**Hand-over after the visit: corded robotic pool cleaner**

The customer supplies cleaning equipment to a large maker of kit pools. That firm reopens the price every year, so ours must start low and leave room to fall. The robot must clean floor, walls and waterline on its own. Owners now brush by hand or pay a service.

**What they need**
- 30,000 a year. Works cost of €230, without supply and cable, then about 2% less each year.
- Pools up to 12 × 6 m and 0.8 to 5 m deep, done in a 2.5 h cycle.
- 15 m³/h through the filter, holding back 100 µm.
- The owner empties the filter from above, without tools.
- It stores in the pool kit's locker: 500 × 500 mm of floor, 550 mm high.
- No more than 12 kg dry. The owner lifts it out by hand while it is still full of water; allow 200 N.

**What it must work with**
- Their poolside supply stays: 24 V, 7.5 A, and 12 A for 5 s. The robot may draw 150 W in normal running.
- Their floating cable stays too: 18 m long, 12 mm across, three cores. The supply stands 3 m back from the edge.

**Conditions and standards**
- IP68 at 5 m. Chlorinated water up to 35 °C, sand, and full sun between cycles.
- The cable's anchorage takes 100 N, to IEC 60335-1.
- The 8.6 mm child's test finger must not reach the pump.

**Our side**
We are a plastics moulding shop. Our metalwork stops at a saw, a drill and a small lathe. Final assembly is by hand at benches, so nothing may need shimming or measured alignment.

The designer's answer:

**How far and how fast**

At the limit of the brief the pool has 72 m² of floor and 36 m of wall, 5 m high: 252 m². Brushes 300 mm wide need 840 m of travel for one pass. Climbing rings of 44 mm radius at 50 rpm give 13.8 m/min, or 2,070 m in 2.5 h. That is about 2.5 passes, which leaves room for a path that isn't tidy.

**What stays dry**

A sealed hull is the obvious layout, but even 15 litres of it would float a 12 kg machine. I let the body flood and keep only a motor box and two floats dry. The box displaces about 2.5 litres. It holds both motors and the control board, and two steel blocks bring the flooded robot to about 0.7 kg under water.

At 5 m the water presses with 0.5 bar. The box's long wall is 102 mm high and 4 mm thick. Fixed at one edge and hinged at the other, it sees 0.75 × 0.05 × 102² / 4² = 24 MPa, which 30% glass-filled polypropylene bears. Water pressure also pushes the cover shut on its 3 mm O-ring. Each shaft leaves through two pressure-type lip seals with grease between them.

**One motor for both sides**

Two drive motors would steer the robot by speed difference. The second one would cost another motor and another sealed shaft, and it would fill the end of the box where board and ballast lie. The price decides for one motor. The front and rear rollers carry its motion to the far side.

The motor sits high, 195 mm from each roller axis. Gears would need a chain of idlers at every corner, open to sand. A toothed track reaches both rollers in one piece and also turns a brush under the middle. Pulley and roller have 18 teeth and the brush pinion 8, so the brush turns 2.25 times as fast and its tips outrun the robot.

The hardest moment is the waterline. With a third of the robot out, it lifts about 40 N at 44 mm, or 1.8 N m. I allow 0.7 N m for the brush. The gear motor gives 4 N m rated and 8 at its peak.

At 4 N m the track pulls 4 / 0.0317 = 126 N. The TPU loop is moulded 1% short, which gives about 60 N of tension and saves a tensioner. That leaves the slack side with next to nothing, so a shoe on the side frame stands 0.6 mm over the seated band. It holds only the inner 3.7 mm of the band, so whether the 2.5 mm teeth stay in at 8 N m is to be tested.

A loose stainless hexagon, 8 mm across flats, joins motor and pulley. They sit in different mouldings, and the pin takes up the offset without anyone aligning them.

**Water through, dirt kept**

An axial impeller draws water up through two filters and blows it out of the top, so the jet also presses the robot on. A bag underneath would be cheaper, but the owner would have to turn the wet robot over. Two cartridges under two lids lift straight out. Their four screens have about 0.16 m² of openings before the bars are taken off, and at 15 m³/h the water crosses them at 26 mm/s.

The blades have 60 mm pitch, 30 mm tip radius and 11 mm hub radius. At 2,800 rpm they would sweep 25 m³/h without slip; I expect about 19. Moving 19 m³/h against 6 kPa takes 32 W in the water, or 79 W at 40% efficiency. The motor gives 0.28 N m × 293 rad/s = 82 W. Those 3 W to spare rest on estimates, so its load is to be measured.

**The handle**

Two floats of about a litre each sit in the ends of a swinging handle, high above the body, and keep the robot upright as it sinks. Foam under the lids would have less leverage and take the filters' room. Each end of the handle also slides to three latched places. Set to opposite ends, the handle stands 15° diagonally, and its drag and lift are meant to turn a robot that can't steer with its tracks.

**Pieces and materials**

At 30,000 a year moulds pay for nearly everything, so walls are mostly 2 to 4 mm with 0.6° of draft, and screws into plastic form their own threads. Side frames, side plates, lids and filter frames each come from one mould and are used twice, the second turned round. The upper shell is ASA for the sun; chassis and filters are ABS. Wheels and roller ends are acetal, because they run in water without grease, with 0.4 mm of play for sand. Roller tubes are 50 mm PVC pipe, sawn and notched. Ballast and hex pin are sawn bar; springs and control board are made outside to our drawings. Motors, seals, connectors and swivel are bought.

**Cable and current**

The cable comes through a swivel and a strain relief to a clamp under the bridge, then hangs slack to a sealed plug on the box. Running current is 1.7 A for the drive and 4.2 A for the pump: 142 W. The board limits them to 3.5 and 7.5 A, together 11 A.

**Assembly and service**

The motor box is built and air-tested first, then screwed to the chassis. Bottom panels with their valves and skirts follow, then handle, side frames and bridge as one group. Filters and lids go in next; brush, rollers, tracks and side plates come last. Four screws free a side plate and the track behind it. Two free the outlet grille, and a third lets the impeller out. Spigots, pegs and tongues place the pieces; nothing is shimmed.

**Check against the brief**
- *Volume and cost:* moulds suit 30,000. Not costed; that must be done before release, with the yearly 2%. One drive motor, shared moulds, pipe rollers and no tensioner serve the price.
- *Locker:* met, 432 × 442 × 473 mm with the handle upright.
- *Mass:* probably met. The budget is 10.1 kg; a tally of pieces comes nearer 10.9, still under 12. To be weighed.
- *Coverage in 2.5 h:* distance met. One motor steers poorly, so evenness is to be tested. The skirts make turning harder: on the floor their suction brings the load on the rollers to 7 + 9 + 48 = 64 N, against 21 N with an open gap. The handle's drag, about 1 N at 0.23 m/s, can't overcome that, so a way to turn must be worked out.
- *Depth and cable:* 473 mm stands under 0.8 m of water, so depth is met. The far bottom corner needs 14.3 + 3 = 17.3 m of the 18, but only if the robot pulls the floating cable straight. To be tested. The supply must stand by the middle of a long side, if the buyer agrees: even with the cable afloat, 3 + 8.5 + 5 = 16.5 m is then enough.
- *Walls and waterline:* to be tested. The jet presses with about 9 N against 7 N of weight, which alone asks for a friction coefficient near 0.8. At the waterline about 40 N hangs on the wall, and suction must add most of that grip. At 0.8 that takes 40 / 0.8 = 50 N of pressure, so suction has to add 50 − 9 = 41 N. An open 16 mm gap under the body would give about 5 N. Soft skirts under the bottom panels therefore leave only 3 mm above the floor along 0.93 m of edge, and 2 × 70 × 20 mm stay open beside the brush: 5,600 mm² in all. Drawing 14 m³/h through that, with a discharge coefficient of 0.6, takes 0.67 kPa, which presses with 48 N on 0.244 × 0.293 m of body. That holds only while the upper skirt is under water. Its lip comes out with the first 216 − 122 = 94 mm of the robot, before the third for which the 40 N are reckoned. The upper brush has its axis 50 mm higher, so it should reach the waterline first. The controller sees from the pump's current when it draws air, and turns back. Whether the grip lasts until the brush reaches the waterline is to be tested, and so is whether leaves get past the skirts.
- *Flow:* probably just missed. About a quarter enters through the body's seams, which leaves some 14 m³/h for the filters. The lids need a soft seal that cuts this leak to a tenth of the flow: 19 × 0.9 = 17.1 m³/h. The 19 is an estimate, so the flow is to be measured with seal and skirts in place. The seal's section and seat have still to be worked out, because the lid meets side frames, bridge and bulkhead at different angles as it swings shut. The model doesn't have this seal.
- *100 µm:* not met yet. The bought mesh is to be tested, and the 0.3 mm gap round the filter's intake needs a soft lip. A clogged screen bows about 5 mm, and its 6 mm lip has to keep it shut.
- *Filter emptying:* met, by finger catches and clips, with the handle leant aside.
- *Supply:* 142 W running, to be measured, and 11 A at most, which the controller must end within 5 s. The cable's voltage drop slows the pump, so the buyer must give its core size.
- *IP68:* box stress is fine, as the water keeps the walls near 40 °C even when the air inside is far hotter; every box gets 0.5 bar of air from outside. Depth and float welds are to be tested.
- *35 °C water:* to be tested. About 39 W of motor loss leaves through 0.105 m² of plastic, and at 8 W/m²K inside, the air runs some 46 K above the water. This is the box's weak spot: 81 °C is too hot for motors rated for the usual 40 °C. They need a metal path to the water, not yet drawn.
- *Chlorine, sand and sun:* ASA suits the sun. Chlorine attacks acetal, nitrile seals and 304 springs, so more resistant grades must be chosen; wear to be tested.
- *200 N lift:* the grip sees about 6 MPa and each pivot 100 × 15 / 156 = 10 MPa. The slotted frame round the pivots is to be pull-tested.
- *100 N on the cable:* the stops hold it, at 100 / (2 × 2 × 18) = 1.4 MPa; the grip on the jacket is to be tested.
- *Test finger:* met. The openings are at most 7.5 mm wide.

design.py (build123d, millimetres) builds the pieces and their assembly, and ends with product, the parts list, where each made piece names the folder of its shop programs. Its other words: bodies: what moves as one, the first standing still; joins: how the copies of a body hold; joints: a tree, each at 0 in the pose drawn; stops: copies that meet at the end of a range; couples: gears, screws, belts and cables; rolls: how it runs on the floor; springs: their two ends; cables: drawn only; order: each copy with the way it comes from, and how far; show: about six seconds of the product at work; along: threaded on before the wire is fixed; limbs: a latch, tab or flap that bends as part of its piece; carries: the load of its use; yearly: how many are made in a year; spec: the ratings, loads, sizes and flows of such a product; turn: leaves its place by turning; drives: what moves each axis. Part 1 of 3:

FILE: design.py
"""Corded, tracked pool robot with one drive motor, two top lids and a float handle.

X is the way of travel. Pieces of the two sides are drawn lying: their X is the robot's, their Y is
the height above the track's lugs, and their Z is the distance from the robot's middle plane.
Outlines are lists of corners (u, v, radius); a HALF outline is mirrored about u = 0.
"""
import math
from functools import cache

from build123d import *


# Mouldings and screws
DRAFT = 0.6
SLOPE, STEEP = math.tan(math.radians(DRAFT)), math.tan(math.radians(1))
WALL, SKIN, RIB = 3, 2.5, 1.8
BIG, MID, SMALL = 4.2, 3.5, 2.9  # thread-forming screws
PILOT = {BIG: 3.3, MID: 2.8, SMALL: 2.3}
CLEAR = {BIG: 4.6, MID: 3.9, SMALL: 3.3, 4: 4.5}
BOSS = {BIG: 9, MID: 7.6, SMALL: 6.4}
HEAD_WELL = 9.4

# Axes
ROLLER_X, ROLLER_Z = 172, 40
PULLEY_Z = 132
GUIDE_X, GUIDE_Z = 67, 118
PIVOT_Z, PIVOT_TRAVEL, HANDLE_SWING = 206, 44.5, 94
HINGE_X, HINGE_Z, HINGE_Y, LID_SWING = 181, 135, 88, 95

# Track and its wheels
TRACK_IN, TRACK_W, BAND = 167.5, 26, 3
TRACK_OUT = TRACK_IN + TRACK_W
LUGS, LUG_H, LUG_ROOT, LUG_TIP = 45, 7, 8, 6
LUG_INSET, KEEPER_L, KEEPER_T = 4.5, 36, 2.4  # ledges along the band's inner edge keep it in mesh on the brush pinion and on the pulley
TRACK_BITE, SHOE_GAP, SHOE_SPAN = 0.8, 0.6, 130  # the free loop is shorter than its path, so it lies this deep in each wheel
TOOTH_H, TOOTH_ROOT, TOOTH_TIP = 2.5, 4.8, 3  # two teeth to a lug
WHEEL_R, WHEEL_TEETH, GROOVE = 30.2, 18, (6, 3.8, 2.8)  # groove: mouth, floor, depth
PINION_R, PINION_TEETH, PINION_GROOVE = 12.5, 8, (7.2, 3.6, 2.8)
BRUSH_Z = ROLLER_Z - WHEEL_R + PINION_R
GUIDE_R, GUIDE_POST, GUIDE_IN = 27.5, 18, 162.5
WEB_Y = 180
HUB_D, HUB_IN, HUB_OUT = 15, 155, 206
HEX, HEX_IN, HEX_LENGTH, HEX_TIP, HEX_PLAY = 8, 137.5, 55, 7, 0.2
AXLE_D, AXLE_END, BUSH_D, BUSH_IN, BUSH_END, BUSH_KEY = 12, 208, 16, 196, 209, (2.4, 2.2)
PLAY = 0.4  # on diameter, for bearings that run in sandy water

# Rollers and active brush
TUBE_D, TUBE_WALL, TUBE_HALF = 50, 2.4, 150
KEY_W, KEY_L, SPIGOT_L, FLOOD_D, FLOOD_R = 6, 8, 24, 7, 14.5
ROLLER_SPIGOT_L, CRUSH_RIBS, CRUSH_LEAD = 50, 6, 2
FLANGE_R, FLANGE_OUT = 33, 166
MAT, FINS, FIN_T, FIN_SLIT, FIN_L = 2, 16, 1.6, 1.4, 29
FIN_R, PEG_R, PEG_W, PEG_PITCH = 44, 39, 5, 14
RING_R, RING_BORE, RING_W, RING_Y = 44, 52, 30, (-110, 124)
SEAM_W, SEAM_H, SEAM_GAP, SEAM_TABS, SEAM_TAB = 7.6, 2.5, 0.8, 21, (4.6, 9.6, 4.4)  # the mat's closure; tab: neck, head, length
BRUSH_R, BRUSH_FINS, BRUSH_HALF = 28, 8, 120  # the fins bend 1.7 on the floor, and their tips run 1.4 times as fast as the robot
BRUSH_TUBE_D, BRUSH_TUBE_WALL, BRUSH_TUBE_HALF = 16, 1.5, 140
PIPE_OVER = {TUBE_D: 0.5, BRUSH_TUBE_D: 0.4}  # by how much a pipe's wall may be thicker (EN ISO 1452)
STRETCH = 0.975  # bore of a soft sleeve to its seat

# Chassis and bottom panels
FLOOR_Z, DECK_Z = 14.5, 81
TUB_X, TUB_Y, SHELF_X, LIP_X, LIP_Y = 125, 149.5, 148, 128.5, 158.8
TROUGH_R = BRUSH_R + 2.5
BAY = (66, 264, 8, 79, 0)  # length, width, corner, centre
FRAME_SCREWS = [(x, z) for x in (-100, 100) for z in (28, 66)]
PANEL_SCREWS = [(x, side * y) for x, y in ((39.5, 105), (113, 139)) for side in (-1, 1)]
BULKHEAD_X, GUSSETS = 134, (-99, -77, -33, 33, 77, 99)
NOSE_SCREWS = [(BULKHEAD_X, y) for y in (-HINGE_Y, 0, HINGE_Y)]
PANEL_X = (32.5, 124.5)
INDEX_W, BOX_PEG, BOX_PEG_Y = 10, 4, 141  # tongues and pegs that line up the side frames and the motor box
INTAKE_W, INTAKE_L, INTAKE_Y = 22, 124, 52
VALVE_AT, VALVE_D, VALVE_STEM = (80, -87), 66, 6
SKIRT_X, SKIRT_Y, SKIRT_T, SKIRT_DEEP, SKIRT_ROOM = (35, 122), 146.5, 1.5, 13, (102.5, 119)  # its lip ends 3 above the floor; the room clears the intake
SKIRT_STEMS = [(54, -124), (54, 124), (106.5, -121), (106.5, -34), (106.5, 62), (106.5, 121)]

# Filters
FILTER_X, FILTER_Z, FILTER_LIFT = 88, 26, 245
CHIMNEY_TOP = FILTER_Z + 2.7
FILTER_L, FILTER_H, FILTER_BOTTOM, FILTER_TOP = 264, 196, 55, 21
FILTER_LEAN = math.degrees(math.atan((FILTER_BOTTOM - FILTER_TOP) / 2 / FILTER_H))
LEDGE_X, PANEL_TONGUES, PANEL_TONGUE_W = 32.3, [54 * k for k in range(-2, 3)], 16
FILTER_CLIPS, CLIP_W, CLIP_T, BARB = (-70, 70), 18, 2, 0.6
FIN_ENDS, FILTER_FIN_T, FILTER_FIN_H, RAIL_PLAY, RAIL_Z = (-141, 145.6), 3, 140, 0.5, (138, 152)  # the unlike fins let the filter in one way round only
SCREEN_V, SCREEN_DEEP, SCREEN_LIP = (-95.4, 98.2), 9, 6  # a panel's lower and upper edge, from the middle of its face
SCREEN_T, SCREEN_BORDER, MESH_T, MESH = 2, 13, 0.5, (FILTER_L - 12, FILTER_H - 13, 2)
SCREEN_BAR, SCREEN_UPRIGHTS = 5, [44 * k for k in (-2, -1, 1, 2)]
FLAP_T, FLAP_X, FLAP_HINGE, FLAP_STEM, FLAP_STEMS = 1.5, (-20.8, 15.5), -14.5, 3.6, [(-18.4, INTAKE_Y + y) for y in (-48, 0, 48)]

# Side frame
FRAME_Y, FRAME_RIM, FRAME_TOP = 162, 151, 236
FRAME_HALF = [(137.5, 10.5, 5), (137.5, 56, 5), (131.5, 72, 5), (131.5, 108, 5), (120.5, 135.5, 60), (96, 162.5, 28), (59.2, 164.3, 11), (59.2, FRAME_TOP, 20)]
SLOT_H, SLOT_FACE, RIBBED_Z, RIBBED_PITCH = 15.6, 166, (217, 233), 7.4
WINDOW, WINDOWS = (6.5, 4.5), [(-21.5, 181.5), (21.5, 181.5)]
LOW_SCREW_X, LOW_SCREW_Z, POST_END = 133, 41.5, 194
TONGUES, TONGUE_Z = [(k - 1.5) * 72 for k in range(4)], 15
BRIDGE_SCREWS = [(x, 126) for x in (-28, 28)]

# Side plate and wheel guard
PLATE_IN, PLATE_EDGE, PLATE_FACE, EAR_FACE = 196.2, 202, 214, 208
POST_SOCKET, POST_SOCKET_DEEP, POST_SOCKET_WALL, POST_SOCKET_LEAD = 8.1, 2.5, 1.75, 0.4
POST_SLOT, PLATE_HOLE = 1, 5  # the slotted socket is this much longer than wide; it and the coarse screw holes take up unequal shrinkage of plate and frame
PLATE_HALF = [(209, 8, 28), (209, 63.7, 32), (42, 91.7, 32), (35.5, 163.5, 37)]
PLATE_FACE_HALF = [(188.5, 28.5, 3), (188.5, 45.5, 14), (21, 73.5, 45), (15, 145.4, 15)]
EAR = [(GUIDE_X, 117, 18), (33, 112, 3), (33, 68, 3), (73, 68, 3)]  # circles
GUARD_T, GUARD_R, GUARD_SIDE_R, GUARD_VALLEY, GUARD_FOOT = 2, 47, 35.5, (46.5, 151.4), (104, 84)

# Lids and bridge. Rows on rays from the hood's centre: angle from upright, radius of the crown,
# then distance from the middle plane and radius of the upper crease and of the lower crease.
HOOD_CENTRE, HOOD_FOOT, HOOD_WAIST = 20, (163.2, 125), (160.8, 168)
HOOD = [(0, 244.5, 119, 239.5, 141, 230.5), (8, 246.6, 119, 241.6, 141, 232.5), (16, 252, 121, 246.8, 142, 238),
        (24, 253, 125, 248, 144, 241), (32, 245.5, 130, 241.3, 146, 236.5), (40, 238, 133, 233.6, 147, 228.8),
        (48, 230.5, 134, 225.8, 147, 221), (56, 225, 133, 220, 146, 215), (64, 222, 132, 217, 145, 212), (72, 222, 132, 217, 145, 212)]
BRIDGE_X, BRIDGE_FOOT_X, BRIDGE_TOP, SEAM = 41.5, 44, 264, 0.4
LID_EDGE = [(32.3, 371, 0), (44.5, 235.8, 0), (59.6, 231.8, 20), (59.6, 164.7, 10.5), (96.2, 162.9, 28.4), (120.9, 135.7, 60), (130, 113, 6), (135.5, 108, 2),
            (129.5, 85, 6), (138, 73.7, 5), (282, 226.3, 0), (282, 371, 0)]
LIP_STEP, LIP_AT, LIP_ANGLE = 4, (136, 108), 33
LIP_HALF = [(163.5, -60, 0), (161, 8, 150), (146, 53.5, 4), (133, 58.5, 20), (0, 67.5, 900)]  # the hood's outline where the lip starts to flare
LID_PULL = 50  # the mould opens this far above the horizontal
SCOOP_Z, SCOOP_FLOOR, SCOOP_FLARE = 243.5, [(30, -50, 0), (125, -38, 0), (125, 38, 0), (30, 50, 0)], 0.7
SCOOP_BACK, BACK_FLARE = (66, 257), 0.25  # the step under the catch's paddle
WELL_Z, WELL_X, WELL_HALF, WELL_RAMP = 231.5, 95, 28, 1.08  # room for the fingers under the paddle
OUTLET_D, OUTLET_SPOKES, GRILLE_TOP, GRILLE_SEAT, GRILLE_SCREWS = 62, 12, 265.5, 259.5, [(0, -39), (0, 39)]
GRILLE_RINGS = (28, 45.2)  # no gap is wider than 7, so a child's finger stays out
CABLE_Y, CABLE_D, RELIEF_NECK, RELIEF_Z, RELIEF_H = 68, 12, 29, 262, 48
CLAMP_Z, CLAMP_H, CLAMP_HALF, CLAMP_T, CLAMP_GAP, CLAMP_SEAT, CLAMP_SCREW, CLAMP_STOP = 238, 14, 23.3, 9.5, 1, 4, 14.5, 18.6
CLAMP_BITE, TAIL_D, TAIL_L = 0.7, 15, 4  # its ribs press into the cable's jacket; it also grips the tail of the strain relief
EYE_W, EYE_R, EYE_SCREWS, EYE_SEAT, KNUCKLES = 12, 5, (13, 32), 1.5, 25
PIN_D, PIN_TIP, PIN_FIT, PIN_PLAY, PIN_GRIP, PIN_NOSE = 5.6, 4.6, 0.1, 0.3, 5, 4
LID_STOPS = [(176.8, -9.4), (176.1, 9.4)]
CATCH_AT, CATCH_SCREWS, CATCH_HALF, CATCH_PIVOT, CATCH_SWING = (60, 227), (-9, 9), 20, (56, 256.8), 8
CATCH_HEAD, CATCH_SOCKET, CATCH_NECK, NECK_LEAN, CATCH_BACK = 4.6, 8.6, 2.4, 20, 46.6  # the bracket's round head on its neck, the socket round it, the back of the hook
CATCH_SPRING_D, CATCH_SPRING_WIRE, CATCH_SPRING_COILS, CATCH_SPRING_FREE, CATCH_SPRING_L, CATCH_SPRING_Z = 7, 0.9, 5, 13, 10.7, 243.5
STRIKER, STRIKER_T = (39.8, 237.2), 2.2  # the edge of the bridge's rib under which the hook lies
CATCH_PADDLE = [(43.6, 263.3, 0), (72, 261, 50), (91, 253.9, 0), (90, 251.4, 0), (71.4, 258.2, 47), (43.6, 260.5, 0)]
CATCH_HOOK = [(43.6, 261, 0), (43.6, 238, 1), (40.6, 236, 0.4), (38, 238.6, 0), (37.3, 237.6, 0), (40.2, 233.3, 0), (42.1, 233.3, 0), (CATCH_BACK, 236.4, 2), (CATCH_BACK, 261, 0)]
CATCH_FOOT = [(51.4, 230.9, 1), (61.8, 222.3, 0), (64.4, 222.3, 0), (64.4, 223.3, 0), (55.4, 230.9, 0.5)]

# Lattice and roller strip
STRIP_TOP = DECK_Z + SKIN
STRIP_END = 165.5
STRIP_PROFILE = [(128, STRIP_TOP, 0), (150, STRIP_TOP, 10), (176, 90.5, 20), (190, 84.5, 2)]
LATTICE_AT, LATTICE_ANGLE, LATTICE_DEPTH = (179, 130), 47.4, 7.4
LATTICE_HALF = [(150, 128.5, 2), (150, 136, 0), (155, 141, 3), (148, 160, 30), (133, 171, 20), (118, 178, 10)]  # (y, x)
CELL_W, CELL_L, CELL_ROWS, CELL_PITCH, CELLS, CELL_RIM = 8.4, 18, (148.5, 160.5, 172.2), 22, (13, 13, 11), 1.2

# Handle, measured from its pivot
ARM_IN, ARM_SEAM, ARM_LOW_FACE, ARM_FACE, ARM_STEP = 189, 202, 215.5, 221, (67, 75)
ARM_W, GRIP_HALF, BAR_Z, GUSSET_R, HANDLE_WALL, HEAD_GAP = 37, 62, (171, 208), 38, 2.2, 51.5
HEAD_HALF = [(18.5, 177, 8), (81, 236.5, 23), (57, 257.5, 4.5)]
FLOAT_HALF = [(13, 188, 8), (67.5, 237, 11), (0, 276, 92)]
FLOAT_BODY_HALF = [(16.5, 182.2, 8), (73.6, 236.8, 13), (0, 277.4, 98)]
FLOAT_IN, FLOAT_WALL = 71, 2.5  # the wall bears 5 m of water
FLOAT_TAB = [(-22, 232, 6), (22, 232, 6), (31, 255, 2), (0, 263, 60), (-31, 255, 2)]
GRIP_BLEND = [(-8, -0.7), (-3.5, 0.6), (-1, 2), (1.5, 4.5)]  # the grip flares into each float housing: distance from its end, growth
TOP_SCREW_Z, TOP_SCREW_Y, ARM_BOSS_D, ARM_BOSS_IN, ARM_BOSS_OUT = 165, 190, 20, 176, 207
CARRIER_D, CARRIER_SPIGOT, CARRIER_FLANGE, CARRIER_IN = 15, 12, 23, 145.7
LATCH_IN, LATCH_OUT, LATCH_HALF_W, LATCH_BOTTOM, LATCH_TOOTH_Z, LATCH_TRAVEL, BUTTON_HALF = 149, 158.8, 56.2, 184, 207.8, 10.5, 16
SHIELD_IN, SHIELD_OUT, SHIELD_Z, HOOK_W, HOOK_T, HOOK_CATCH = 134.8, 137.3, 171, 5.5, 2.2, FRAME_Y + 0.1  # the latch cover
SPRING_D, SPRING_WIRE, SPRING_COILS, SPRING_FREE, SPRING_SEAT, SPRING_Y = 7, 0.6, 9, 31, 160, 155.2

# Motor unit
BOX_X, BOX_Y, BOX_Z, BOX_TOP, BOX_WALL, BOX_CORNER = 36, 129.5, 66, 172, 4, 8
BOX_CEILING = BOX_TOP - BOX_WALL
BOX_FLANGE, FLANGE_T, COVER_T = (108, 291, 5), 4.5, 4
CORD, GASKET, GASKET_GROOVE = 3, (85, 271, 14), (4, 2.3)
COVER_SCREWS = [(x, 55 * k) for x in (-49, 49) for k in range(-2, 3)] + [(x, y) for x in (-33.5, 33.5) for y in (-141.5, 141.5)]
MOUNTS = [(x, y) for x in (-48.5, 48.5) for y in (-139.5, 139.5)]
DRIVE_FACE, DRIVE_D, DRIVE_L, DRIVE_SQUARE, DRIVE_SHAFT, DRIVE_SHAFT_L = 127, 57, 92, 60, 15, 22
DRIVE_SCREWS = [(u, v) for u in (-23.5, 23.5) for v in (-23.5, 23.5)]
DRIVE_PILOT, DRIVE_PILOT_L, DRIVE_OUTLET, SEAT_TAIL = 22, 5.5, 80, 42  # the gear flange's centring spigot; how far behind the flange the leads leave
SEALS = 2  # in a row on each shaft, with grease between them
DRIVE_SEAL, DRIVE_SEAL_Y, DRIVE_SCREW_Y = (15, 26, 7), 133, 135
PUMP_D, PUMP_L, PUMP_SHAFT, PUMP_FLAT, PUMP_SHAFT_L = 63, 94, 8, 7, 40
PUMP_SCREWS = [(u, v) for u in (-16.5, 16.5) for v in (-16.5, 16.5)]
PUMP_SEAL, PUMP_SEAL_Z = (8, 22, 7), 172
PUMP_PILOT, PUMP_PILOT_L, PUMP_PILOT_PLAY, PUMP_RING_PLAY = 17, 3, 0.1, 0.8  # the motor's spigot centres it on the seals' bore; the ring round its can only leads it in
IMPELLER_Z, IMPELLER_R, IMPELLER_HUB, BLADES, BLADE_SPAN, BLADE_PITCH, BLADE_T = 196, 30, 22, 4, 70, 60, 2.5
DUCT_Z, DUCT_TOP, GUARD_BARS, DUCT_SCREWS = 196, GRILLE_SEAT - SKIN, 24, [(x, y) for x in (-27, 27) for y in (-35, 35)]
BALLAST, BALLAST_Y, BALLAST_SEAT, BALLAST_SCREWS = (60, 64, 16), 97, 13, (-20, 20)
BOARD_W, BOARD_L, BOARD_T, BOARD_Y, BOARD_Z, BOARD_HOLE_D = 66, 84, 1.6, 85, 142, 3.2
BOARD_HOLES = [(x, y) for x in (-28, 28) for y in (-36, 36)]
PLUG_PITCH, PLUG_H = 5.08, 9.5
BOARD_PLUGS = {"supply": (0, -35), "pump": (17, -35), "drive": (-17, -35)}
SOCKET_D, SOCKET_THREAD, SOCKET_Y, PLUG_OUTLET = 20, 24, 114, (10, 30)  # the cable leaves the angled plug this far aside, and this high
SOCKET_FLAT, SOCKET_PLAY, NUT_D, NUT_H, NUT_SLOT = 19, 0.4, 27, 5, (3, 2)  # size over the flat that keeps the socket from turning; its ring nut, with the slots' width and depth
SWIVEL_AT, SWIVEL_D, SWIVEL_L, SUPPLY_PLUG_AT = (-10, 262, 14), 36, 100, (70, 342, 12)

NEAR = Plane.XZ.location  # a lying side piece, stood up on the near side
ACROSS = Plane((0, 0, 0), x_dir=(0, -1, 0), z_dir=(0, 0, 1))  # for plans that are mirrored across the robot
TURNS = [Rot(0, 0, 0), Rot(0, 0, 180)]  # near side and +x end; far side and -x end
SUB, CUT_TO = Mode.SUBTRACT, Mode.INTERSECT
BASE = (Align.CENTER, Align.CENTER, Align.MIN)


def mirrored(half):
    """The whole outline from its half at u >= 0."""
    return half + [(-u, v, r) for u, v, r in half[::-1] if u]


def oblong(w, h, r=0, u=0, v=0):
    return [(u + a * w / 2, v + b * h / 2, r) for a, b in ((1, -1), (1, 1), (-1, 1), (-1, -1))]


def outline(corners, z=0, grow=0):
    """A closed wire at height z through rounded corners, moved outward by grow."""
    points = [Vector(u, v, z) for u, v, _ in corners]
    hand = math.copysign(1, sum(a.X * b.Y - a.Y * b.X for a, b in zip(points, points[1:] + points[:1])))
    bends = []
    for k, point in enumerate(points):
        come, go = (point - points[k - 1]).normalized(), (points[(k + 1) % len(points)] - point).normalized()
        turn = math.atan2(come.cross(go).Z, come.dot(go))
        point += (come + go).cross(Vector(0, 0, hand)) * (grow / (1 + come.dot(go)))
        r = corners[k][2] and max(corners[k][2] + grow * math.copysign(1, turn * hand), 0.3)
        run = r * math.tan(abs(turn) / 2)
        bends.append((point - come * run, point + (go - come).normalized() * (r / math.cos(turn / 2) - r), point + go * run))
    edges = []
    for (start, middle, end), following in zip(bends, bends[1:] + bends[:1]):
        if (end - start).length > 1e-6:
            edges.append(Edge.make_three_point_arc(start, middle, end))
        if (following[0] - end).length > 1e-6:
            edges.append(Edge.make_line(end, following[0]))
    return Wire(edges)


def tiers(corners, *levels, at=Plane.XY):
    """A solid through the outline at each (height, grow)."""
    return at * Solid.make_loft([outline(corners, z, grow) for z, grow in levels], ruled=True)


def prism(corners, z0, z1, grow=0, at=Plane.XY):
    return at * Solid.extrude(Face(outline(corners, z0, grow)), (0, 0, z1 - z0))


def drafted(corners, z0, z1, grow=0, slope=SLOPE, at=Plane.XY):
    """The outline at z0, narrowing toward z1 by the draft."""
    return tiers(corners, (z0, grow), (z1, grow - abs(z1 - z0) * slope), at=at)


def two_way(corners, z0, parting, z1, grow=0, slope=SLOPE, at=Plane.XY):
    """The outline at the parting, narrowing toward both ends."""
    return tiers(corners, (z0, grow - (parting - z0) * slope), (parting, grow), (z1, grow - (z1 - parting) * slope), at=at)


def peg(d, z0, z1, spot=(0, 0), slope=SLOPE, at=Plane.XY):
    """A boss or core pin, d across at z0, narrowing toward z1."""
    root, h = Plane((*spot, z0), x_dir=(1, 0, 0), z_dir=(0, 0, z1 - z0)), abs(z1 - z0)
    return at * (Solid.make_cone(d / 2, d / 2 - h * slope, h, root) if slope else Solid.make_cylinder(d / 2, h, root))


def rod(d, z0, z1, spot=(0, 0), at=Plane.XY):
    return peg(d, z0, z1, spot, 0, at)


def pilot(screw, mouth, floor, spot=(0, 0), at=Plane.XY):
    """The cored hole for a thread-forming screw, with its lead-in."""
    lead = math.copysign(0.5, floor - mouth)
    return peg(PILOT[screw] + 0.15, mouth, floor, spot, 0.013, at).fuse(peg(PILOT[screw] + 1, mouth, mouth + lead, spot, 1, at))


def runs(circles):
    """For a band laid anticlockwise round circles (u, v, radius; negative: on their other side), the heading and length of the straight that leaves each."""
    out = []
    for (u0, v0, r0), (u1, v1, r1) in zip(circles, circles[1:] + circles[:1]):
        gap = math.hypot(u1 - u0, v1 - v0)
        out.append((math.atan2(v1 - v0, u1 - u0) - math.asin((r1 - r0) / gap), math.sqrt(gap ** 2 - (r1 - r0) ** 2)))
    return out


def wraps(circles):
    """For each circle: the heading on arrival, the angle of wrap, and the length of the next straight."""
    straights = runs(circles)
    return [(straights[k - 1][0], math.copysign((math.copysign(1, r) * (straights[k][0] - straights[k - 1][0])) % math.tau, r), straights[k][1])
            for k, (_, _, r) in enumerate(circles)]


def wrapped(circles):
    """The corners of that band's outline."""
    corners = []
    for (u, v, r), (heading, wrap, _) in zip(circles, wraps(circles)):
        parts = math.ceil(abs(wrap) / 2.2)
        for k in range(parts):
            way, far = heading + wrap * (k + 0.5) / parts, r / math.cos(wrap / parts / 2)
            corners.append((u + far * math.sin(way), v - far * math.cos(way), abs(r)))
    return corners


def toothed(r, teeth, groove):
    """The outline of a track wheel, with a groove on its +v axis."""
    mouth, floor, depth = groove
    flank = [(math.asin(mouth / 2 / r), r, 0.5), (math.asin(floor / 2 / (r - depth)), r - depth, 0)]
    shape = [(-a, *rest) for a, *rest in flank] + flank[::-1]
    return [(-far * math.sin(math.tau * k / teeth + a), far * math.cos(math.tau * k / teeth + a), round_) for k in range(teeth) for a, far, round_ in shape]


# The track's pitch line runs round both rollers, under the guide wheels and over the pulley: 995 long when stretched, 985 as moulded.
PITCH_R, GUIDE_PITCH_R = WHEEL_R + BAND / 2 - TRACK_BITE, GUIDE_R + LUG_H + BAND / 2 - TRACK_BITE
TRACK_WHEELS = [(ROLLER_X, ROLLER_Z, PITCH_R), (GUIDE_X, GUIDE_Z, -GUIDE_PITCH_R), (0, PULLEY_Z, PITCH_R), (-GUIDE_X, GUIDE_Z, -GUIDE_PITCH_R), (-ROLLER_X, ROLLER_Z, PITCH_R)]
TRACK_LENGTH = sum(wrap * wheel[2] + straight for wheel, (_, wrap, straight) in zip(TRACK_WHEELS, wraps(TRACK_WHEELS)))
TOOTH_PITCH = TRACK_LENGTH / LUGS / 2
FIRST_LUG_X = -TOOTH_PITCH / 2


def on_track(tooth):
    """Where that tooth lies on the pitch line, and the track's heading there."""
    left = (FIRST_LUG_X - ROLLER_X + tooth * TOOTH_PITCH) % TRACK_LENGTH
    for (u, v, r), (heading, wrap, straight) in zip(TRACK_WHEELS, wraps(TRACK_WHEELS)):
        if left <= wrap * r + straight:
            way, on = heading + min(left, wrap * r) / r, max(left - wrap * r, 0)
            return u + r * math.sin(way) + on * math.cos(way), v - r * math.cos(way) + on * math.sin(way), math.degrees(way)
        left -= wrap * r + straight


def in_mesh(x, z, toward):
    """The turn about +Y that brings a wheel's first groove to the tooth nearest the given point."""
    u, v, _ = min(map(on_track, range(2 * LUGS)), key=lambda p: math.dist(p[:2], toward))
    return math.degrees(math.atan2(u - x, v - z))


def pull_plane(x, z):
    """Square to the lid's pull at that point: X runs down the lid's slope, Y across the robot."""
    a = math.radians(LID_PULL)
    return Plane((x, 0, z), x_dir=(math.sin(a), 0, -math.cos(a)), z_dir=(math.cos(a), 0, math.sin(a)))


def under_lattice(lift):
    """All that lies below and outside the lattice's face, raised by lift."""
    (x, z), rise = LATTICE_AT, math.tan(math.radians(LATTICE_ANGLE))
    return prism([(x - 120, z + lift - 120 * rise, 0), (x + 60, z + lift - 120 * rise, 0), (x + 60, z + lift + 60 * rise, 0)], -220, 220, at=Plane.XZ)


@cache
def hood(grow):
    """The skin that lids and bridge are cut from, moved outward by grow."""
    sections = []
    for angle, crown, y2, r2, y1, r1 in [(-a, *rest) for a, *rest in HOOD[:0:-1]] + HOOD:
        a = math.radians(angle)
        at = lambda y, r: Vector(r * math.sin(a), y, HOOD_CENTRE + r * math.cos(a))
        foot, waist, low, high = [(y + grow * u, r + grow * v) for (y, r), u, v in ((HOOD_FOOT, 1, 0.5), (HOOD_WAIST, 1, 0), ((y1, r1), 0.8, 0.75), ((y2, r2), 0.2, 1))]
        edges = [Edge.make_line(at(-foot[0], foot[1]), at(*foot)), Edge.make_three_point_arc(at(*foot), at(*waist), at(*low)), Edge.make_line(at(*low), at(*high)),
                 Edge.make_three_point_arc(at(*high), at(0, crown + grow), at(-high[0], high[1])), Edge.make_line(at(-high[0], high[1]), at(-low[0], low[1])),
                 Edge.make_three_point_arc(*[at(-y, r) for y, r in (low, waist, foot)])]
        sections.append(Wire(edges))
    return Solid.make_loft(sections)


@cache
def lid_body(inset):
    """The hood with its flared lower lip and the scoop for the catch; inset gives the room inside."""
    a = math.radians(LIP_ANGLE)
    lip = Plane((LIP_AT[0], 0, LIP_AT[1]), x_dir=(0, -1, 0), z_dir=(-math.sin(a), 0, math.cos(a))).offset(-0.4 * inset)
    flare = tiers(mirrored(LIP_HALF), (-70, 30), (-4.5, 7 - inset), (6, -3.5 - inset), at=lip)
    scoop = tiers(SCOOP_FLOOR, (SCOOP_Z - inset, inset / 2), (SCOOP_Z + 25, inset / 2 + (25 + inset) * SCOOP_FLARE))
    floors = [(WELL_Z - inset + rise, WELL_X + 0.4 * inset + WELL_RAMP * rise, 2 * WELL_HALF + 1.2 * inset + rise) for rise in (0, SCOOP_Z - WELL_Z + 0.5)]
    well = Solid.make_loft([outline(oblong(front - 50, wide, 0, (front + 50) / 2), z) for z, front, wide in floors], ruled=True)
    x, z = SCOOP_BACK
    step = prism([(0, z, 0), (x, z, 0), (x + 40 * BACK_FLARE, z - 40, 0), (0, z - 40, 0)], -90, 90, -inset, Plane.XZ)
    return hood(-inset).fuse(hood(LIP_STEP - inset).intersect(flare).solid()).cut(scoop.fuse(well).cut(step))


def lid_trim(grow=0):
    """What the lid keeps of the hood, with the gap for its catch."""
    gap = drafted(oblong(36, 2 * CATCH_HALF + 1.2, 1, SCOOP_BACK[0] - 20.8), 250, 266, -grow)
    return prism(LID_EDGE, -190, 190, grow, Plane.XZ).cut(gap)


def lid_bosses():
    """Plane and place of each screw boss in the lid."""
    return [(pull_plane(HINGE_X, HINGE_Z).offset(EYE_SEAT), (-n, y)) for n in EYE_SCREWS for y in (-HINGE_Y, HINGE_Y)] + [(pull_plane(*CATCH_AT), (0, y)) for y in CATCH_SCREWS]


def make_lid():
    hinge = pull_plane(HINGE_X, HINGE_Z)
    with BuildPart() as ribs:  # they tie the lip, on which the open lid rests, to the bosses of the hinges
        add([drafted(oblong(48, RIB - 0.2, 0, -14, y + aside), EYE_SEAT + 0.3, 26, slope=-SLOPE, at=hinge) for y in (-HINGE_Y, HINGE_Y) for aside in (-7, 0, 7)])
        add([rod(2 * EYE_R + 2, -FRAME_Y, FRAME_Y, (HINGE_X, HINGE_Z), Plane.XZ), prism(oblong(20, 2 * FRAME_Y, 0, 10), 0, 4.3, at=hinge)], mode=SUB)
    with BuildPart() as bosses:
        for plane, spot in lid_bosses():
            add(peg(BOSS[SMALL], 0, 26, spot, -SLOPE, plane))
        add(ribs.part)
        add(lid_body(SKIN / 2), mode=CUT_TO)
    with BuildPart() as lid:
        add(lid_body(0))
        add(lid_body(SKIN), mode=SUB)
        add(bosses.part)
        add(lid_trim(), mode=CUT_TO)
        add([pilot(SMALL, 0, 8, spot, plane) for plane, spot in lid_bosses()], mode=SUB)
    return lid.part


def bridge_trim(grow=0):
    lean = (BRIDGE_FOOT_X - BRIDGE_X) / (BRIDGE_TOP - FRAME_TOP)
    return prism(mirrored([(BRIDGE_FOOT_X, FRAME_TOP + 0.1, 0), (BRIDGE_X - 10 * lean, BRIDGE_TOP + 10, 0)]), -190, 190, grow, Plane.XZ)


def grille_outline():
    """The outlet's ring with an ear at each screw."""
    ring = (0, 0, OUTLET_D / 2 + WALL)
    return wrapped([circle for spot in GRILLE_SCREWS for circle in ((*spot, 5), ring)])


def make_bridge():
    screws = [(x, side * y) for x, y in BRIDGE_SCREWS for side in (-1, 1)]
    seat = FRAME_TOP - 0.13
    (face, foot), cheek = STRIKER, CATCH_HALF + 2
    rib = face - STRIKER_T / 2 + (BRIDGE_TOP - foot) * SLOPE
    with BuildPart() as striker:  # a rib that runs down between two cheeks to a bevelled edge
        add([drafted(oblong(STRIKER_T, 250, 0, rib), BRIDGE_TOP, 250), drafted(oblong(STRIKER_T, 2 * cheek, 0, rib), BRIDGE_TOP, foot)])
        add(prism([(face, foot, 0), (face - 3, foot + 3, 0), (face - 3, foot - 1, 0), (face, foot - 1, 0)], -cheek, cheek, at=Plane.XZ), mode=SUB)
        add([drafted(oblong(11, STRIKER_T, 0, rib - 5.5, side * (cheek - 1.2)), BRIDGE_TOP, foot + 3) for side in (-1, 1)])
    with BuildPart() as inside:
        add([peg(BOSS[MID], seat, BRIDGE_TOP, spot, -SLOPE) for spot in screws])
        add([turn * striker.part for turn in TURNS])
        # ribs that carry the cable's pull to the screws, and two stops for its clamp
        add([drafted(oblong(RIB + 0.2, abs(y) - cheek + 2, 0, x, (y + math.copysign(cheek - 2, y)) / 2), BRIDGE_TOP, 250) for x, y in screws])
        add([drafted(oblong(2 * BRIDGE_SCREWS[1][0], RIB + 0.4, 0, 0, CABLE_Y + side * CLAMP_STOP), BRIDGE_TOP, CLAMP_Z + CLAMP_H) for side in (-1, 1)])
        add(drafted(grille_outline(), BRIDGE_TOP, DUCT_TOP, 2.2))
        add([peg(BOSS[SMALL], DUCT_TOP, GRILLE_SEAT - 10, spot) for spot in GRILLE_SCREWS])
        add(hood(-SKIN / 2), mode=CUT_TO)
    with BuildPart() as bridge:
        add(hood(0))
        add(bridge_trim(), mode=CUT_TO)
        add(hood(-SKIN), mode=SUB)
        add(inside.part)
        add([pilot(MID, seat, seat + 17, spot) for spot in screws], mode=SUB)
        # outlet, with a sunk seat for the impeller cover
        add([drafted(grille_outline(), GRILLE_SEAT, GRILLE_TOP + 1, 0.2, -STEEP), rod(OUTLET_D, DUCT_TOP, GRILLE_SEAT)], mode=SUB)
        add([pilot(SMALL, GRILLE_SEAT, GRILLE_SEAT - 8.2, spot) for spot in GRILLE_SCREWS], mode=SUB)
        # flat seat for the strain relief; its hole passes the cable's plug
        add(peg(RELIEF_NECK + 9, RELIEF_Z - 3, RELIEF_Z, (0, CABLE_Y)))
        add([peg(RELIEF_NECK + 5, RELIEF_Z, RELIEF_Z + 3, (0, CABLE_Y), -0.3), rod(RELIEF_NECK, RELIEF_Z - 4, RELIEF_Z, (0, CABLE_Y))], mode=SUB)
    return bridge.part


def make_impeller_cover():
    """The outlet's grille. With it off, the impeller is cleaned or drawn out through the duct."""
    with BuildPart() as cover:
        add(drafted(grille_outline(), GRILLE_SEAT, GRILLE_SEAT + SKIN))
        add(peg(OUTLET_D + 5, GRILLE_SEAT + SKIN, GRILLE_TOP, slope=0.15))
        add(peg(OUTLET_D, GRILLE_SEAT, GRILLE_TOP, slope=-STEEP), mode=SUB)
        add([peg(d + 2 * RIB, GRILLE_SEAT, GRILLE_TOP, slope=STEEP).cut(peg(d, GRILLE_SEAT, GRILLE_TOP, slope=-STEEP)) for d in GRILLE_RINGS])
        with PolarLocations(0, OUTLET_SPOKES):
            add(drafted(oblong(OUTLET_D / 2 - 4, RIB, 0, OUTLET_D / 4 + 3), GRILLE_SEAT, GRILLE_TOP))
        add(peg(14, GRILLE_SEAT, GRILLE_TOP, slope=STEEP))
        add(peg(9, GRILLE_SEAT, GRILLE_TOP - SKIN, slope=STEEP), mode=SUB)
        add([rod(CLEAR[SMALL], GRILLE_SEAT, GRILLE_SEAT + SKIN, spot) for spot in GRILLE_SCREWS], mode=SUB)
    return cover.part


def on_neck(across, down, lean=NECK_LEAN):
    """A corner measured from the catch's pivot, across and down the bracket's neck."""
    (x, z), a = CATCH_PIVOT, math.radians(lean)
    return x + across * math.cos(a) + down * math.sin(a), z + across * math.sin(a) - down * math.cos(a), 0


def round_bar(d, slope=SLOPE):
    """Along the catch's pivot, d across in the middle of its width."""
    return [peg(d, 0, side * CATCH_HALF, CATCH_PIVOT, slope, Plane.XZ) for side in (-1, 1)]


def spring_pip(x, way):
    """Stands on a wall at x, inside the end of the catch's spring."""
    return peg(CATCH_SPRING_D - 2 * CATCH_SPRING_WIRE - 0.4, x - 0.3 * way, x + 1.6 * way, (0, CATCH_SPRING_Z), 0.2, Plane.YZ)


def make_lid_catch():
    """Its socket slides onto the bracket's head from the side. Lifting the paddle with 5 to 8 N swings the hook 3.6 from under the bridge's rib; the same pull then opens the lid.
    The hook's shoulder lies square to the line to the pivot, so a knock on the lid doesn't work it loose."""
    (x, z), (step, rest), left, right = CATCH_PIVOT, SCOOP_BACK, -CATCH_NECK / 2, CATCH_NECK / 2 + 0.3
    mouth = [on_neck(left, 0, NECK_LEAN - CATCH_SWING), on_neck(left, 6, NECK_LEAN - CATCH_SWING), on_neck(right, 6), on_neck(right, 0)]  # its lip is the stop
    with BuildPart() as catch:
        add(two_way(CATCH_PADDLE, -58, 0, 58, at=Plane.XZ))
        add(prism(mirrored([(57, 40, 0), (48, 80, 15), (35, 93, 10)]), 240, 270, at=ACROSS), mode=CUT_TO)
        add([two_way(CATCH_HOOK, -CATCH_HALF, 0, CATCH_HALF, at=Plane.XZ), spring_pip(CATCH_BACK, 1)])
        add(two_way(oblong(1.8, 3, 0.4, step - 1.3, rest + 1.5), -CATCH_HALF, 0, CATCH_HALF, at=Plane.XZ))  # rests on the lid's step
        add(round_bar(CATCH_SOCKET))
        add(round_bar(CATCH_HEAD + 0.25, -SLOPE) + [two_way(mouth, -CATCH_HALF, 0, CATCH_HALF, slope=-SLOPE, at=Plane.XZ)], mode=SUB)
    return catch.part


def make_catch_bracket():
    """Screwed under the lid; the sides of the lid's gap keep the catch on its head."""
    half, seat = CATCH_NECK / 2, CATCH_BACK + CATCH_SPRING_L
    post = [on_neck(-half, 0), (seat, 249.7, 2), (seat, 239.3, 1), *CATCH_FOOT, (seat + 3.2, 238.2, 3), (seat + 3.2, 248, 4), on_neck(half, 0)]
    with BuildPart() as bracket:
        add([two_way(post, -CATCH_HALF, 0, CATCH_HALF, at=Plane.XZ), *round_bar(CATCH_HEAD), spring_pip(seat, -1)])
        add([prism(oblong(CLEAR[SMALL], 16, CLEAR[SMALL] / 2, 0, y + math.copysign(8 - CLEAR[SMALL] / 2, y)), -4, 1, at=pull_plane(*CATCH_AT)) for y in CATCH_SCREWS], mode=SUB)  # screw slots
    return bracket.part


def coil_spring(d, wire, fitted):
    with BuildPart() as spring:
        Cylinder(d / 2, fitted, align=BASE)
        Cylinder(d / 2 - wire, fitted, align=BASE, mode=SUB)
    return spring.part


def make_catch_spring():
    return coil_spring(CATCH_SPRING_D, CATCH_SPRING_WIRE, CATCH_SPRING_L)


def make_hinge_eye():
    """The bore lies along Y; the strap's seat faces +Z, and two cheeks under it take the lid's push on its stop."""
    reach = EYE_SCREWS[1] + 4.5
    cheek = [(0, 0, 0), (-reach, 0, 0), (-reach, -3.5, 1), (-EYE_SCREWS[0] - 5, -10.8, 6), (-EYE_SCREWS[0] + 3, -10.8, 4), (-2, -EYE_R + 1.2, 0), (0, -EYE_R + 1.2, 0)]
    with BuildPart() as cheeks:
        add(prism(cheek, -EYE_W, EYE_W, at=Plane.XZ))
        add(drafted(oblong(reach + 0.4, EYE_W - 0.2, 0, -reach / 2), 0, -11), mode=CUT_TO)
    with BuildPart() as eye:
        add([drafted(oblong(reach + 0.2, EYE_W - 0.2, 0, -reach / 2 - 0.1), 0, EYE_SEAT), cheeks.part])
        add(drafted(oblong(reach + 4, EYE_W - 5.4, 0, -reach / 2), -EYE_SEAT, -11, slope=-SLOPE), mode=SUB)
        Cylinder(EYE_R, EYE_W, rotation=(90, 0, 0))
        Cylinder((PIN_D + PIN_PLAY) / 2, EYE_W, rotation=(90, 0, 0), mode=SUB)
        with Locations(*[(-n, 0) for n in EYE_SCREWS]):
            Hole(CLEAR[SMALL] / 2)
    return eye.part


def make_hinge_pin():
    """Pushed in by hand along -Z until its shoulder stops on the inner knuckle and its split tip clicks; the eye turns on its middle, at z = 0."""
    shank, tip, grip, step, barb = PIN_D / 2, PIN_TIP / 2, KNUCKLES / 2 + PIN_GRIP, -EYE_W / 2 - 0.3, -KNUCKLES / 2 - 0.8
    with BuildPart() as pin:
        with BuildSketch(Plane.XZ):
            Polygon((0, grip), (shank - 0.4, grip), (shank, grip - 0.4), (shank, step + 0.3), (shank - 0.3, step), (tip, step), (tip, barb), (tip + 0.4, barb), (tip + 0.4, barb - 0.6),
                    (tip - 0.5, -KNUCKLES / 2 - PIN_NOSE), (0, -KNUCKLES / 2 - PIN_NOSE), align=None)
        revolve(axis=Axis.Z)
        add(prism(oblong(1.6, 16, 0.8, 0, step - 10), -shank, shank, at=Plane.YZ), mode=SUB)
        with BuildSketch(Plane.XY.offset(barb)):  # the barbs stand out only in the way that they flex
            Circle(PIN_D)
            SlotOverall(PIN_D - 0.2, PIN_TIP, rotation=90, mode=SUB)
        extrude(amount=-PIN_NOSE, mode=SUB)
        add([prism(oblong(2, 4, 0, side * (shank + 0.1), grip - 2), -shank, shank, at=Plane.YZ) for side in (-1, 1)], mode=SUB)  # flats to grip
    return pin.part


def pin_holes(side):
    """The stepped hole through a pair of knuckles."""
    axis, outer = Plane((HINGE_X, side * HINGE_Y, HINGE_Z), z_dir=(0, side, 0)), KNUCKLES / 2
    return [rod(PIN_D + PIN_FIT, 0, outer + 2, at=axis), rod(PIN_TIP + PIN_FIT, -outer - 1, 0, at=axis)]

def make_lattice():
    """Carries the lid's hinges. Its bulkhead fills the lid's section, so that the pump draws through the filters and not through the cells."""
    foot, top = STRIP_TOP + SKIN, LATTICE_AT[1] + LATTICE_DEPTH + 3
    rows = [(x, LATTICE_AT[1] + (x - LATTICE_AT[0]) * math.tan(math.radians(LATTICE_ANGLE)), count) for x, count in zip(CELL_ROWS, CELLS)]
    with BuildPart() as rims:  # each cell has a raised rim
        for x, z, count in rows:
            with GridLocations(0, CELL_PITCH, 1, count):
                add(drafted(oblong(CELL_W, CELL_L, 2.5, x), z + 9, z - 9, CELL_RIM))
        add(drafted(mirrored(LATTICE_HALF), top, STRIP_TOP, -0.3, at=ACROSS).intersect(under_lattice(1)).solid(), mode=CUT_TO)
        add([under_lattice(-1.5), prism(oblong(20, 2 * FRAME_Y, 0, CELL_ROWS[-1] + 12), STRIP_TOP, top)], mode=SUB)  # the top row's stop short of the open lid's lip
    with BuildPart() as cells:
        for x, z, count in rows:
            with GridLocations(0, CELL_PITCH, 1, count):
                add(drafted(oblong(CELL_W, CELL_L, 2.5, x), z - 7, z + 15))
        add(drafted(mirrored(LATTICE_HALF), STRIP_TOP, top, -2.2, at=ACROSS), mode=CUT_TO)
    with BuildPart() as lugs:  # two knuckles that take a hinge eye between them
        add(prism(oblong(2 * EYE_R + 2.6, 2 * EYE_R, EYE_R - 0.2, HINGE_X - 1.3, HINGE_Z), -KNUCKLES, KNUCKLES, at=Plane.XZ))
        add(two_way(oblong(40, KNUCKLES, 0, HINGE_X), HINGE_Z - 9, HINGE_Z, HINGE_Z + 9), mode=CUT_TO)
        add(two_way(oblong(40, EYE_W + 0.7, 0, HINGE_X), HINGE_Z - 9, HINGE_Z, HINGE_Z + 9, slope=-SLOPE), mode=SUB)
    with BuildPart() as bulkhead:
        add(drafted(oblong(4, 2 * FRAME_Y, 0, BULKHEAD_X), STRIP_TOP, 230, slope=0.009))
        add(hood(-SKIN - SEAM), mode=CUT_TO)
    with BuildPart() as gussets:
        add([drafted(oblong(90, 3.2, 0, BULKHEAD_X + 44, y), STRIP_TOP, 210, slope=0.009) for y in GUSSETS])
        add(prism([(BULKHEAD_X, STRIP_TOP, 0), (177.5, 130, 0), (177.5, HINGE_Z + 3, 0), (BULKHEAD_X, 195, 0)], -FRAME_Y, FRAME_Y, at=Plane.XZ), mode=CUT_TO)
        add(under_lattice(LATTICE_DEPTH / 2), mode=SUB)
    with BuildPart() as lattice:
        add(drafted(mirrored(LATTICE_HALF), top, STRIP_TOP, at=ACROSS))
        add(under_lattice(LATTICE_DEPTH).fuse(prism(oblong(100, 400, 0, 140), STRIP_TOP, foot)), mode=CUT_TO)
        add(under_lattice(0), mode=SUB)
        add(rims.part)
        add(cells.part, mode=SUB)
        add([bulkhead.part, gussets.part])
        add(drafted(oblong(12, 2 * LIP_Y - 22, 0, BULKHEAD_X + 6.2), STRIP_TOP, STRIP_TOP + 4.4, slope=STEEP), mode=SUB)
        add([drafted(oblong(14, 2.2, 0, BULKHEAD_X + 6, y), STRIP_TOP, STRIP_TOP + 13, slope=-SLOPE) for y in GUSSETS])  # toes on the roller strip
        with Locations((0, -HINGE_Y), (0, HINGE_Y)):
            add(drafted(oblong(20, EYE_W + 0.5, 0, HINGE_X - EYE_R + 6), top, HINGE_Z - 14, slope=-SLOPE), mode=SUB)
            add(lugs.part)
        add([drafted(oblong(4, 5.6, 0, x - 2, side * (HINGE_Y + y)), HINGE_Z - 3.5, HINGE_Z - 14) for x, y in LID_STOPS for side in (-1, 1)])  # the open lid's lip lands on these
        add(pin_holes(-1) + pin_holes(1), mode=SUB)
        add([peg(BOSS[BIG], STRIP_TOP, STRIP_TOP + 14, spot, STEEP) for spot in NOSE_SCREWS])
        add([pilot(BIG, STRIP_TOP, STRIP_TOP + 12, spot) for spot in NOSE_SCREWS], mode=SUB)
    return lattice.part


def strip_body(inset):
    """The roller strip's arch; inset gives the room under it."""
    (x0, _, _), (x1, _, _) = STRIP_PROFILE[0], STRIP_PROFILE[-1]
    side = prism([(x0 - 25, STRIP_TOP, 0), *STRIP_PROFILE[1:], (x1 + 0.4, 60, 0), (x0 - 25, 60, 0)], -190, 190, -inset, Plane.XZ)
    return side.intersect(drafted(oblong(200, 2 * STRIP_END, 0, x1), 70, 95, -inset)).solid()


def make_roller_strip():
    x0 = STRIP_PROFILE[0][0]
    with BuildPart() as strip:
        add(strip_body(0))
        add(strip_body(SKIN), mode=SUB)
        # the end cheeks reach down to the roller's flange; the tail lies on the chassis' shelf
        add(prism(oblong(100, 400, 0, ROLLER_X), 50, 75), mode=SUB)
        add(rod(2 * FLANGE_R + 7, -200, 200, (ROLLER_X, ROLLER_Z), Plane.XZ), mode=SUB)
        add(drafted(oblong(60, 2 * (STRIP_END - SKIN - 0.5), 0, 200), 70, 82), mode=SUB)
        add(prism(oblong(40, 400, 0, x0 - 20), 60, 100), mode=SUB)
        add([drafted(oblong(50, 40, 0, 126, side * (TUB_Y + 21)), 60, 100) for side in (-1, 1)], mode=SUB)
        add([rod(CLEAR[BIG], DECK_Z - 1, STRIP_TOP + 1, spot) for spot in NOSE_SCREWS], mode=SUB)
    return strip.part


def bridge_screw_holes():
    """Each with the socket for a boss of the bridge, and its lead-in."""
    socket, seat = BOSS[MID] + 0.2, 0.13 - FRAME_TOP
    return [rod(CLEAR[MID], seat, seat + 4, spot, Plane.XZ).fuse(peg(socket, seat, seat - 3, spot, -SLOPE, Plane.XZ), peg(socket, seat - 2, seat - 3, spot, -0.6, Plane.XZ)) for spot in BRIDGE_SCREWS]


def make_side_frame():
    edge, back = mirrored(FRAME_HALF), FRAME_Y - WALL
    guides = [(-GUIDE_X, GUIDE_Z), (GUIDE_X, GUIDE_Z)]
    low_posts = [(-LOW_SCREW_X, LOW_SCREW_Z), (LOW_SCREW_X, LOW_SCREW_Z)]
    slot = oblong(2 * PIVOT_TRAVEL + SLOT_H, SLOT_H, SLOT_H / 2, 0, PIVOT_Z)
    ribbed = mirrored([(53.5, RIBBED_Z[0], 0), (53.5, RIBBED_Z[1], 14)])
    with BuildPart() as roof:  # the rim runs deeper round the handle slot, and carries the bridge
        add(drafted(edge, FRAME_RIM, 120))
        add(drafted(edge, FRAME_RIM, 120, -SKIN, -SLOPE), mode=SUB)
        add(drafted(oblong(140, 80, 0, 0, SHIELD_Z + 40), FRAME_RIM, 139).fuse(drafted(oblong(70, 30, 0, 0, FRAME_TOP), FRAME_RIM, 120)), mode=CUT_TO)
    with BuildPart() as cells:
        add(drafted(ribbed, SLOT_FACE, back + RIB))
        with GridLocations(RIBBED_PITCH, 0, 13, 1):
            add(drafted(oblong(RIB, 30, 0, 0, RIBBED_Z[0] + 8), back, SLOT_FACE), mode=SUB)
    with BuildPart() as post:  # four prongs round a screw boss
        add([drafted(oblong(w, h), FRAME_Y, POST_END) for w, h in ((4, 30), (30, 4))])
        add(peg(GUIDE_POST + 0.6, FRAME_Y, POST_END), mode=CUT_TO)
        add(peg(BOSS[BIG] + 0.6, FRAME_Y, POST_END))
    slit, (waist, mouth), reach = FILTER_FIN_T / 2 + RAIL_PLAY / 2, RAIL_Z, FILTER_L / 2 + RAIL_PLAY
    with BuildPart() as rail:  # a funnel and a slot for the filter's fin; the feet land on the chassis' deck
        add(drafted([(slit - 0.25, DECK_Z, 0), (8, DECK_Z, 0), (8, DECK_Z + 2, 0), (slit + 1.85, DECK_Z + 2, 0), (slit + 1.85, waist - 0.5, 5), (slit + 8, mouth - 1, 0), (slit + 6.1, mouth, 0), (slit - 0.25, waist, 7)], back, reach))
        add(prism([(waist, reach, 0), (mouth + 1, reach + 5.5, 0), (mouth + 1, reach - 1, 0), (waist, reach - 1, 0)], 0, 12, at=Plane.YZ), mode=SUB)
        mirror(about=Plane.YZ)
    with BuildPart() as shoe:
        add(peg(2 * (WHEEL_R + BAND + SHOE_GAP + KEEPER_T), FRAME_Y, TRACK_IN + LUG_INSET - 0.8))
        add(peg(2 * (WHEEL_R + BAND + SHOE_GAP), FRAME_Y, TRACK_OUT, slope=-SLOPE), mode=SUB)
        add(drafted([(0, 0, 0), *[(side * 45 * math.tan(math.radians(SHOE_SPAN / 2)), 45, 0) for side in (1, -1)]], FRAME_Y, TRACK_OUT), mode=CUT_TO)
    with BuildPart() as frame:
        add(drafted(edge, FRAME_RIM, FRAME_Y))
        add(drafted(edge, FRAME_RIM, back, -SKIN), mode=SUB)
        add(drafted(oblong(2 * LIP_X + 0.6, 20, 0, 0, 10), FRAME_RIM, back), mode=SUB)
        add(roof.part)
        # handle slot under its ribbed strip
        add(drafted(mirrored([(56, PIVOT_Z, 0), (56, FRAME_TOP - 0.5, 16.5)]), FRAME_Y, SLOT_FACE))
        add(tiers(slot, (FRAME_Y, 4.5), (SLOT_FACE, 2.5)))
        add([cells.part] + [peg(3.2, back, SLOT_FACE - SKIN, (x, PIVOT_Z + 7.6)) for x in (-52.4, 52.4)], mode=SUB)
        add(drafted(slot, back, SLOT_FACE, slope=-SLOPE), mode=SUB)
        add([prism(oblong(*WINDOW, 0, *spot), back, FRAME_Y) for spot in WINDOWS], mode=SUB)
        # gate, cheeks and spring pocket for the handle latch
        add([two_way(oblong(4.5, 6, 1, x, FRAME_TOP + 1.2), FRAME_RIM - 3, FRAME_RIM, FRAME_Y) for x in (-20.5, 20.5)])
        add(drafted(oblong(2 * BUTTON_HALF + 1.4, 12, 0, 0, FRAME_TOP), 119, back), mode=SUB)
        add(drafted(oblong(SPRING_D + 5, 11.5, 0, 0, SPRING_SEAT + 3.25), back, FRAME_RIM + 0.3))
        add(drafted(oblong(SPRING_D + 1, 20, 0, 0, SPRING_SEAT + 10), FRAME_RIM, back, 0.04), mode=SUB)
        add([drafted(oblong(9, 2, 0, x, SHIELD_Z - 1.05), back, back - 3) for x, _ in WINDOWS])  # ledges under the latch cover
        # rails for the filters, one with a floor that only the short fin passes; a tongue for the chassis' notch; collars for the bridge's bosses
        with Locations((-FILTER_X, 0), (FILTER_X, 0)):
            add(rail.part)
        add([drafted(oblong(2 * slit + 1, 2, 0, FILTER_X, z), back, RAIL_PLAY + 0.3 - FIN_ENDS[0]) for z in (DECK_Z + 6, waist - 4)])
        index = mirrored([(INDEX_W / 2 - 2, DECK_Z - 11, 1), (INDEX_W / 2, DECK_Z - 4, 3), (INDEX_W / 2, DECK_Z + 5, 1)])
        add(drafted(index, back, FRAME_RIM + 2).cut(drafted(index, back, FRAME_RIM + 2, -RIB, -SLOPE)))
        add([peg(BOSS[MID] + 3.8, 1 - FRAME_TOP, -FRAME_TOP - 2.5, spot, at=Plane.XZ) for spot in BRIDGE_SCREWS])
        # shoe over the pulley and keeper under the brush pinion
        add(Pos(0, PULLEY_Z) * shoe.part)
        keeper = ROLLER_Z - WHEEL_R - BAND - 0.3 - KEEPER_T
        add(drafted(mirrored([(KEEPER_L / 2 + 0.3, keeper - 0.1, 1), (KEEPER_L / 2 + 3, 12, 0)]), back, FRAME_Y))
        add(drafted(mirrored([(KEEPER_L / 2, keeper, 0.5), (KEEPER_L / 2, keeper + 1.2, 0.3), (KEEPER_L / 2 - 5, keeper + KEEPER_T, 5)]), FRAME_Y, TRACK_IN + LUG_INSET - 0.8))
        # posts, bearings and tongues behind the side plate
        with Locations(*guides):
            add(post.part)
        add([peg(BOSS[BIG] - 0.4, FRAME_Y, POST_END, spot) for spot in low_posts])
        for spot in guides + low_posts:
            add([pilot(BIG, POST_END, POST_END - 14, spot), peg(4.6 if spot in guides else 3.8, back, POST_END - 16.5, spot)], mode=SUB)
        add([peg(HUB_D + 6, back, HUB_IN + 0.5, (0, PULLEY_Z)), peg(BRUSH_TUBE_D + 6, FRAME_Y, FLANGE_OUT, (0, BRUSH_Z))])
        add([peg(HUB_D + PLAY, FRAME_Y, HUB_IN, (0, PULLEY_Z)), peg(BRUSH_TUBE_D + PLAY + 0.6, FLANGE_OUT, back, (0, BRUSH_Z))], mode=SUB)
        add([drafted(oblong(10.8, 2.9, 0, x, TONGUE_Z), FRAME_Y, PLATE_EDGE + 3) for x in TONGUES])
        add([rod(CLEAR[BIG], back, FRAME_Y, spot) for spot in FRAME_SCREWS], mode=SUB)
        add(bridge_screw_holes(), mode=SUB)
    return frame.part


PLATE_SCREWS = [((side * x, z), face - 3.6) for x, z, face in ((GUIDE_X, GUIDE_Z, EAR_FACE), (LOW_SCREW_X, LOW_SCREW_Z, PLATE_FACE)) for side in (-1, 1)]


@cache
def plate_body(inset):
    """The side plate's bevelled face and its two ears; inset gives the room inside."""
    edge, face = mirrored(PLATE_HALF), mirrored(PLATE_FACE_HALF)
    main = Solid.make_loft([outline(edge, PLATE_IN, -inset), outline(edge, PLATE_EDGE - 0.6 * inset, -inset - 0.2), outline(face, PLATE_FACE - inset, -0.3 * inset)], ruled=True)
    ear = tiers(wrapped(EAR), (PLATE_IN, -inset), (EAR_FACE - 4 - 0.6 * inset, -inset - 0.2), (EAR_FACE - inset, -7 - 0.3 * inset))
    return main.fuse(ear, ear.mirror(Plane.YZ))


def make_side_plate():
    rollers = [(-ROLLER_X, ROLLER_Z), (ROLLER_X, ROLLER_Z)]
    mouth, datum = POST_END - POST_SOCKET_DEEP, (-LOW_SCREW_X, LOW_SCREW_Z)
    slot = oblong(POST_SOCKET + POST_SLOT, POST_SOCKET, POST_SOCKET / 2, LOW_SCREW_X, LOW_SCREW_Z)
    with BuildPart() as inside:  # sockets, screw bosses and ribs
        add([peg(BUSH_D + 5, BUSH_IN + 2, PLATE_FACE, spot, -SLOPE) for spot in rollers])
        add(peg(HUB_D + 5, PLATE_IN + 1, PLATE_FACE, (0, PULLEY_Z), -SLOPE))
        for spot, seat in PLATE_SCREWS:
            foot = POST_END + (GUARD_T if spot[1] == GUIDE_Z else 0)
            add([peg(BOSS[BIG], foot, PLATE_FACE, spot, -SLOPE), peg(HEAD_WELL + 4, seat - SKIN, PLATE_FACE, spot, -SLOPE)])
        add([drafted(oblong(RIB, 170, 0, x, 85), PLATE_FACE, PLATE_EDGE + 1) for x in (-92, -18, 18, 92)])
        add(drafted(oblong(36, RIB + 0.2, 0, 0, BRUSH_Z), PLATE_FACE, POST_END))  # keeps the brush pinion in
        add(plate_body(SKIN / 2).fuse(prism(oblong(500, 400), POST_END, PLATE_IN)), mode=CUT_TO)
    with BuildPart() as plate:
        add(plate_body(0))
        add(plate_body(SKIN), mode=SUB)
        add(inside.part)
        for x, z in rollers:
            add([peg(BUSH_D + 0.2, BUSH_IN + 2, BUSH_END + 0.5, (x, z)), drafted(oblong(*BUSH_KEY, 0, x, z + BUSH_D / 2), BUSH_IN + 2, BUSH_END - 4.5, 0.15)], mode=SUB)
        add([peg(HUB_D + PLAY + 0.1, PLATE_IN, HUB_OUT + 2, (0, PULLEY_Z)), peg(HUB_D + PLAY + 1.2, PLATE_IN + 1, PLATE_IN + 1.8, (0, PULLEY_Z), 0.8)], mode=SUB)
        # sockets on the frame's lower posts: the round one places the plate, the slotted one keeps it level
        add([peg(POST_SOCKET + 2 * POST_SOCKET_WALL, mouth, PLATE_FACE - 4, datum, -SLOPE), drafted(slot, mouth, PLATE_FACE - 4, POST_SOCKET_WALL, -SLOPE)])
        add([peg(POST_SOCKET, mouth, POST_END, datum), peg(POST_SOCKET + 2 * POST_SOCKET_LEAD, mouth, mouth + 0.6, datum, 0.8)], mode=SUB)
        add([drafted(slot, mouth, POST_END), drafted(slot, mouth, mouth + 0.6, POST_SOCKET_LEAD, 0.8)], mode=SUB)
        for spot, seat in PLATE_SCREWS:
            add([peg(HEAD_WELL, seat, PLATE_FACE + 1, spot, -0.1), peg(PLATE_HOLE, seat, POST_END, spot, -SLOPE)], mode=SUB)
        add([drafted(oblong(11, 2.7, 0, x, TONGUE_Z), PLATE_EDGE, PLATE_FACE, slope=-SLOPE) for x in TONGUES], mode=SUB)
        add([drafted(oblong(50, 12, 3, side * 178, 7.5), PLATE_IN, PLATE_FACE, slope=-SLOPE) for side in (-1, 1)], mode=SUB)
    return plate.part


def guard_outline(bottom):
    (x, z), foot = GUARD_VALLEY, GUARD_FOOT[0]
    half = [(foot - 3, bottom, 3), (foot - 3, 94, 3), (GUIDE_X + GUARD_SIDE_R + 3, 104, -3), (GUIDE_X, GUIDE_Z, GUARD_SIDE_R), (x, z, -3)]
    return wrapped(half + [(0, PULLEY_Z, GUARD_R)] + [(-u, v, r) for u, v, r in half[::-1]])


def guard_body():
    face = POST_END + GUARD_T
    return tiers(guard_outline(GUARD_FOOT[1] + 3), (FRAME_Y, 0), (face - 1, -0.36), (face, -1.2))
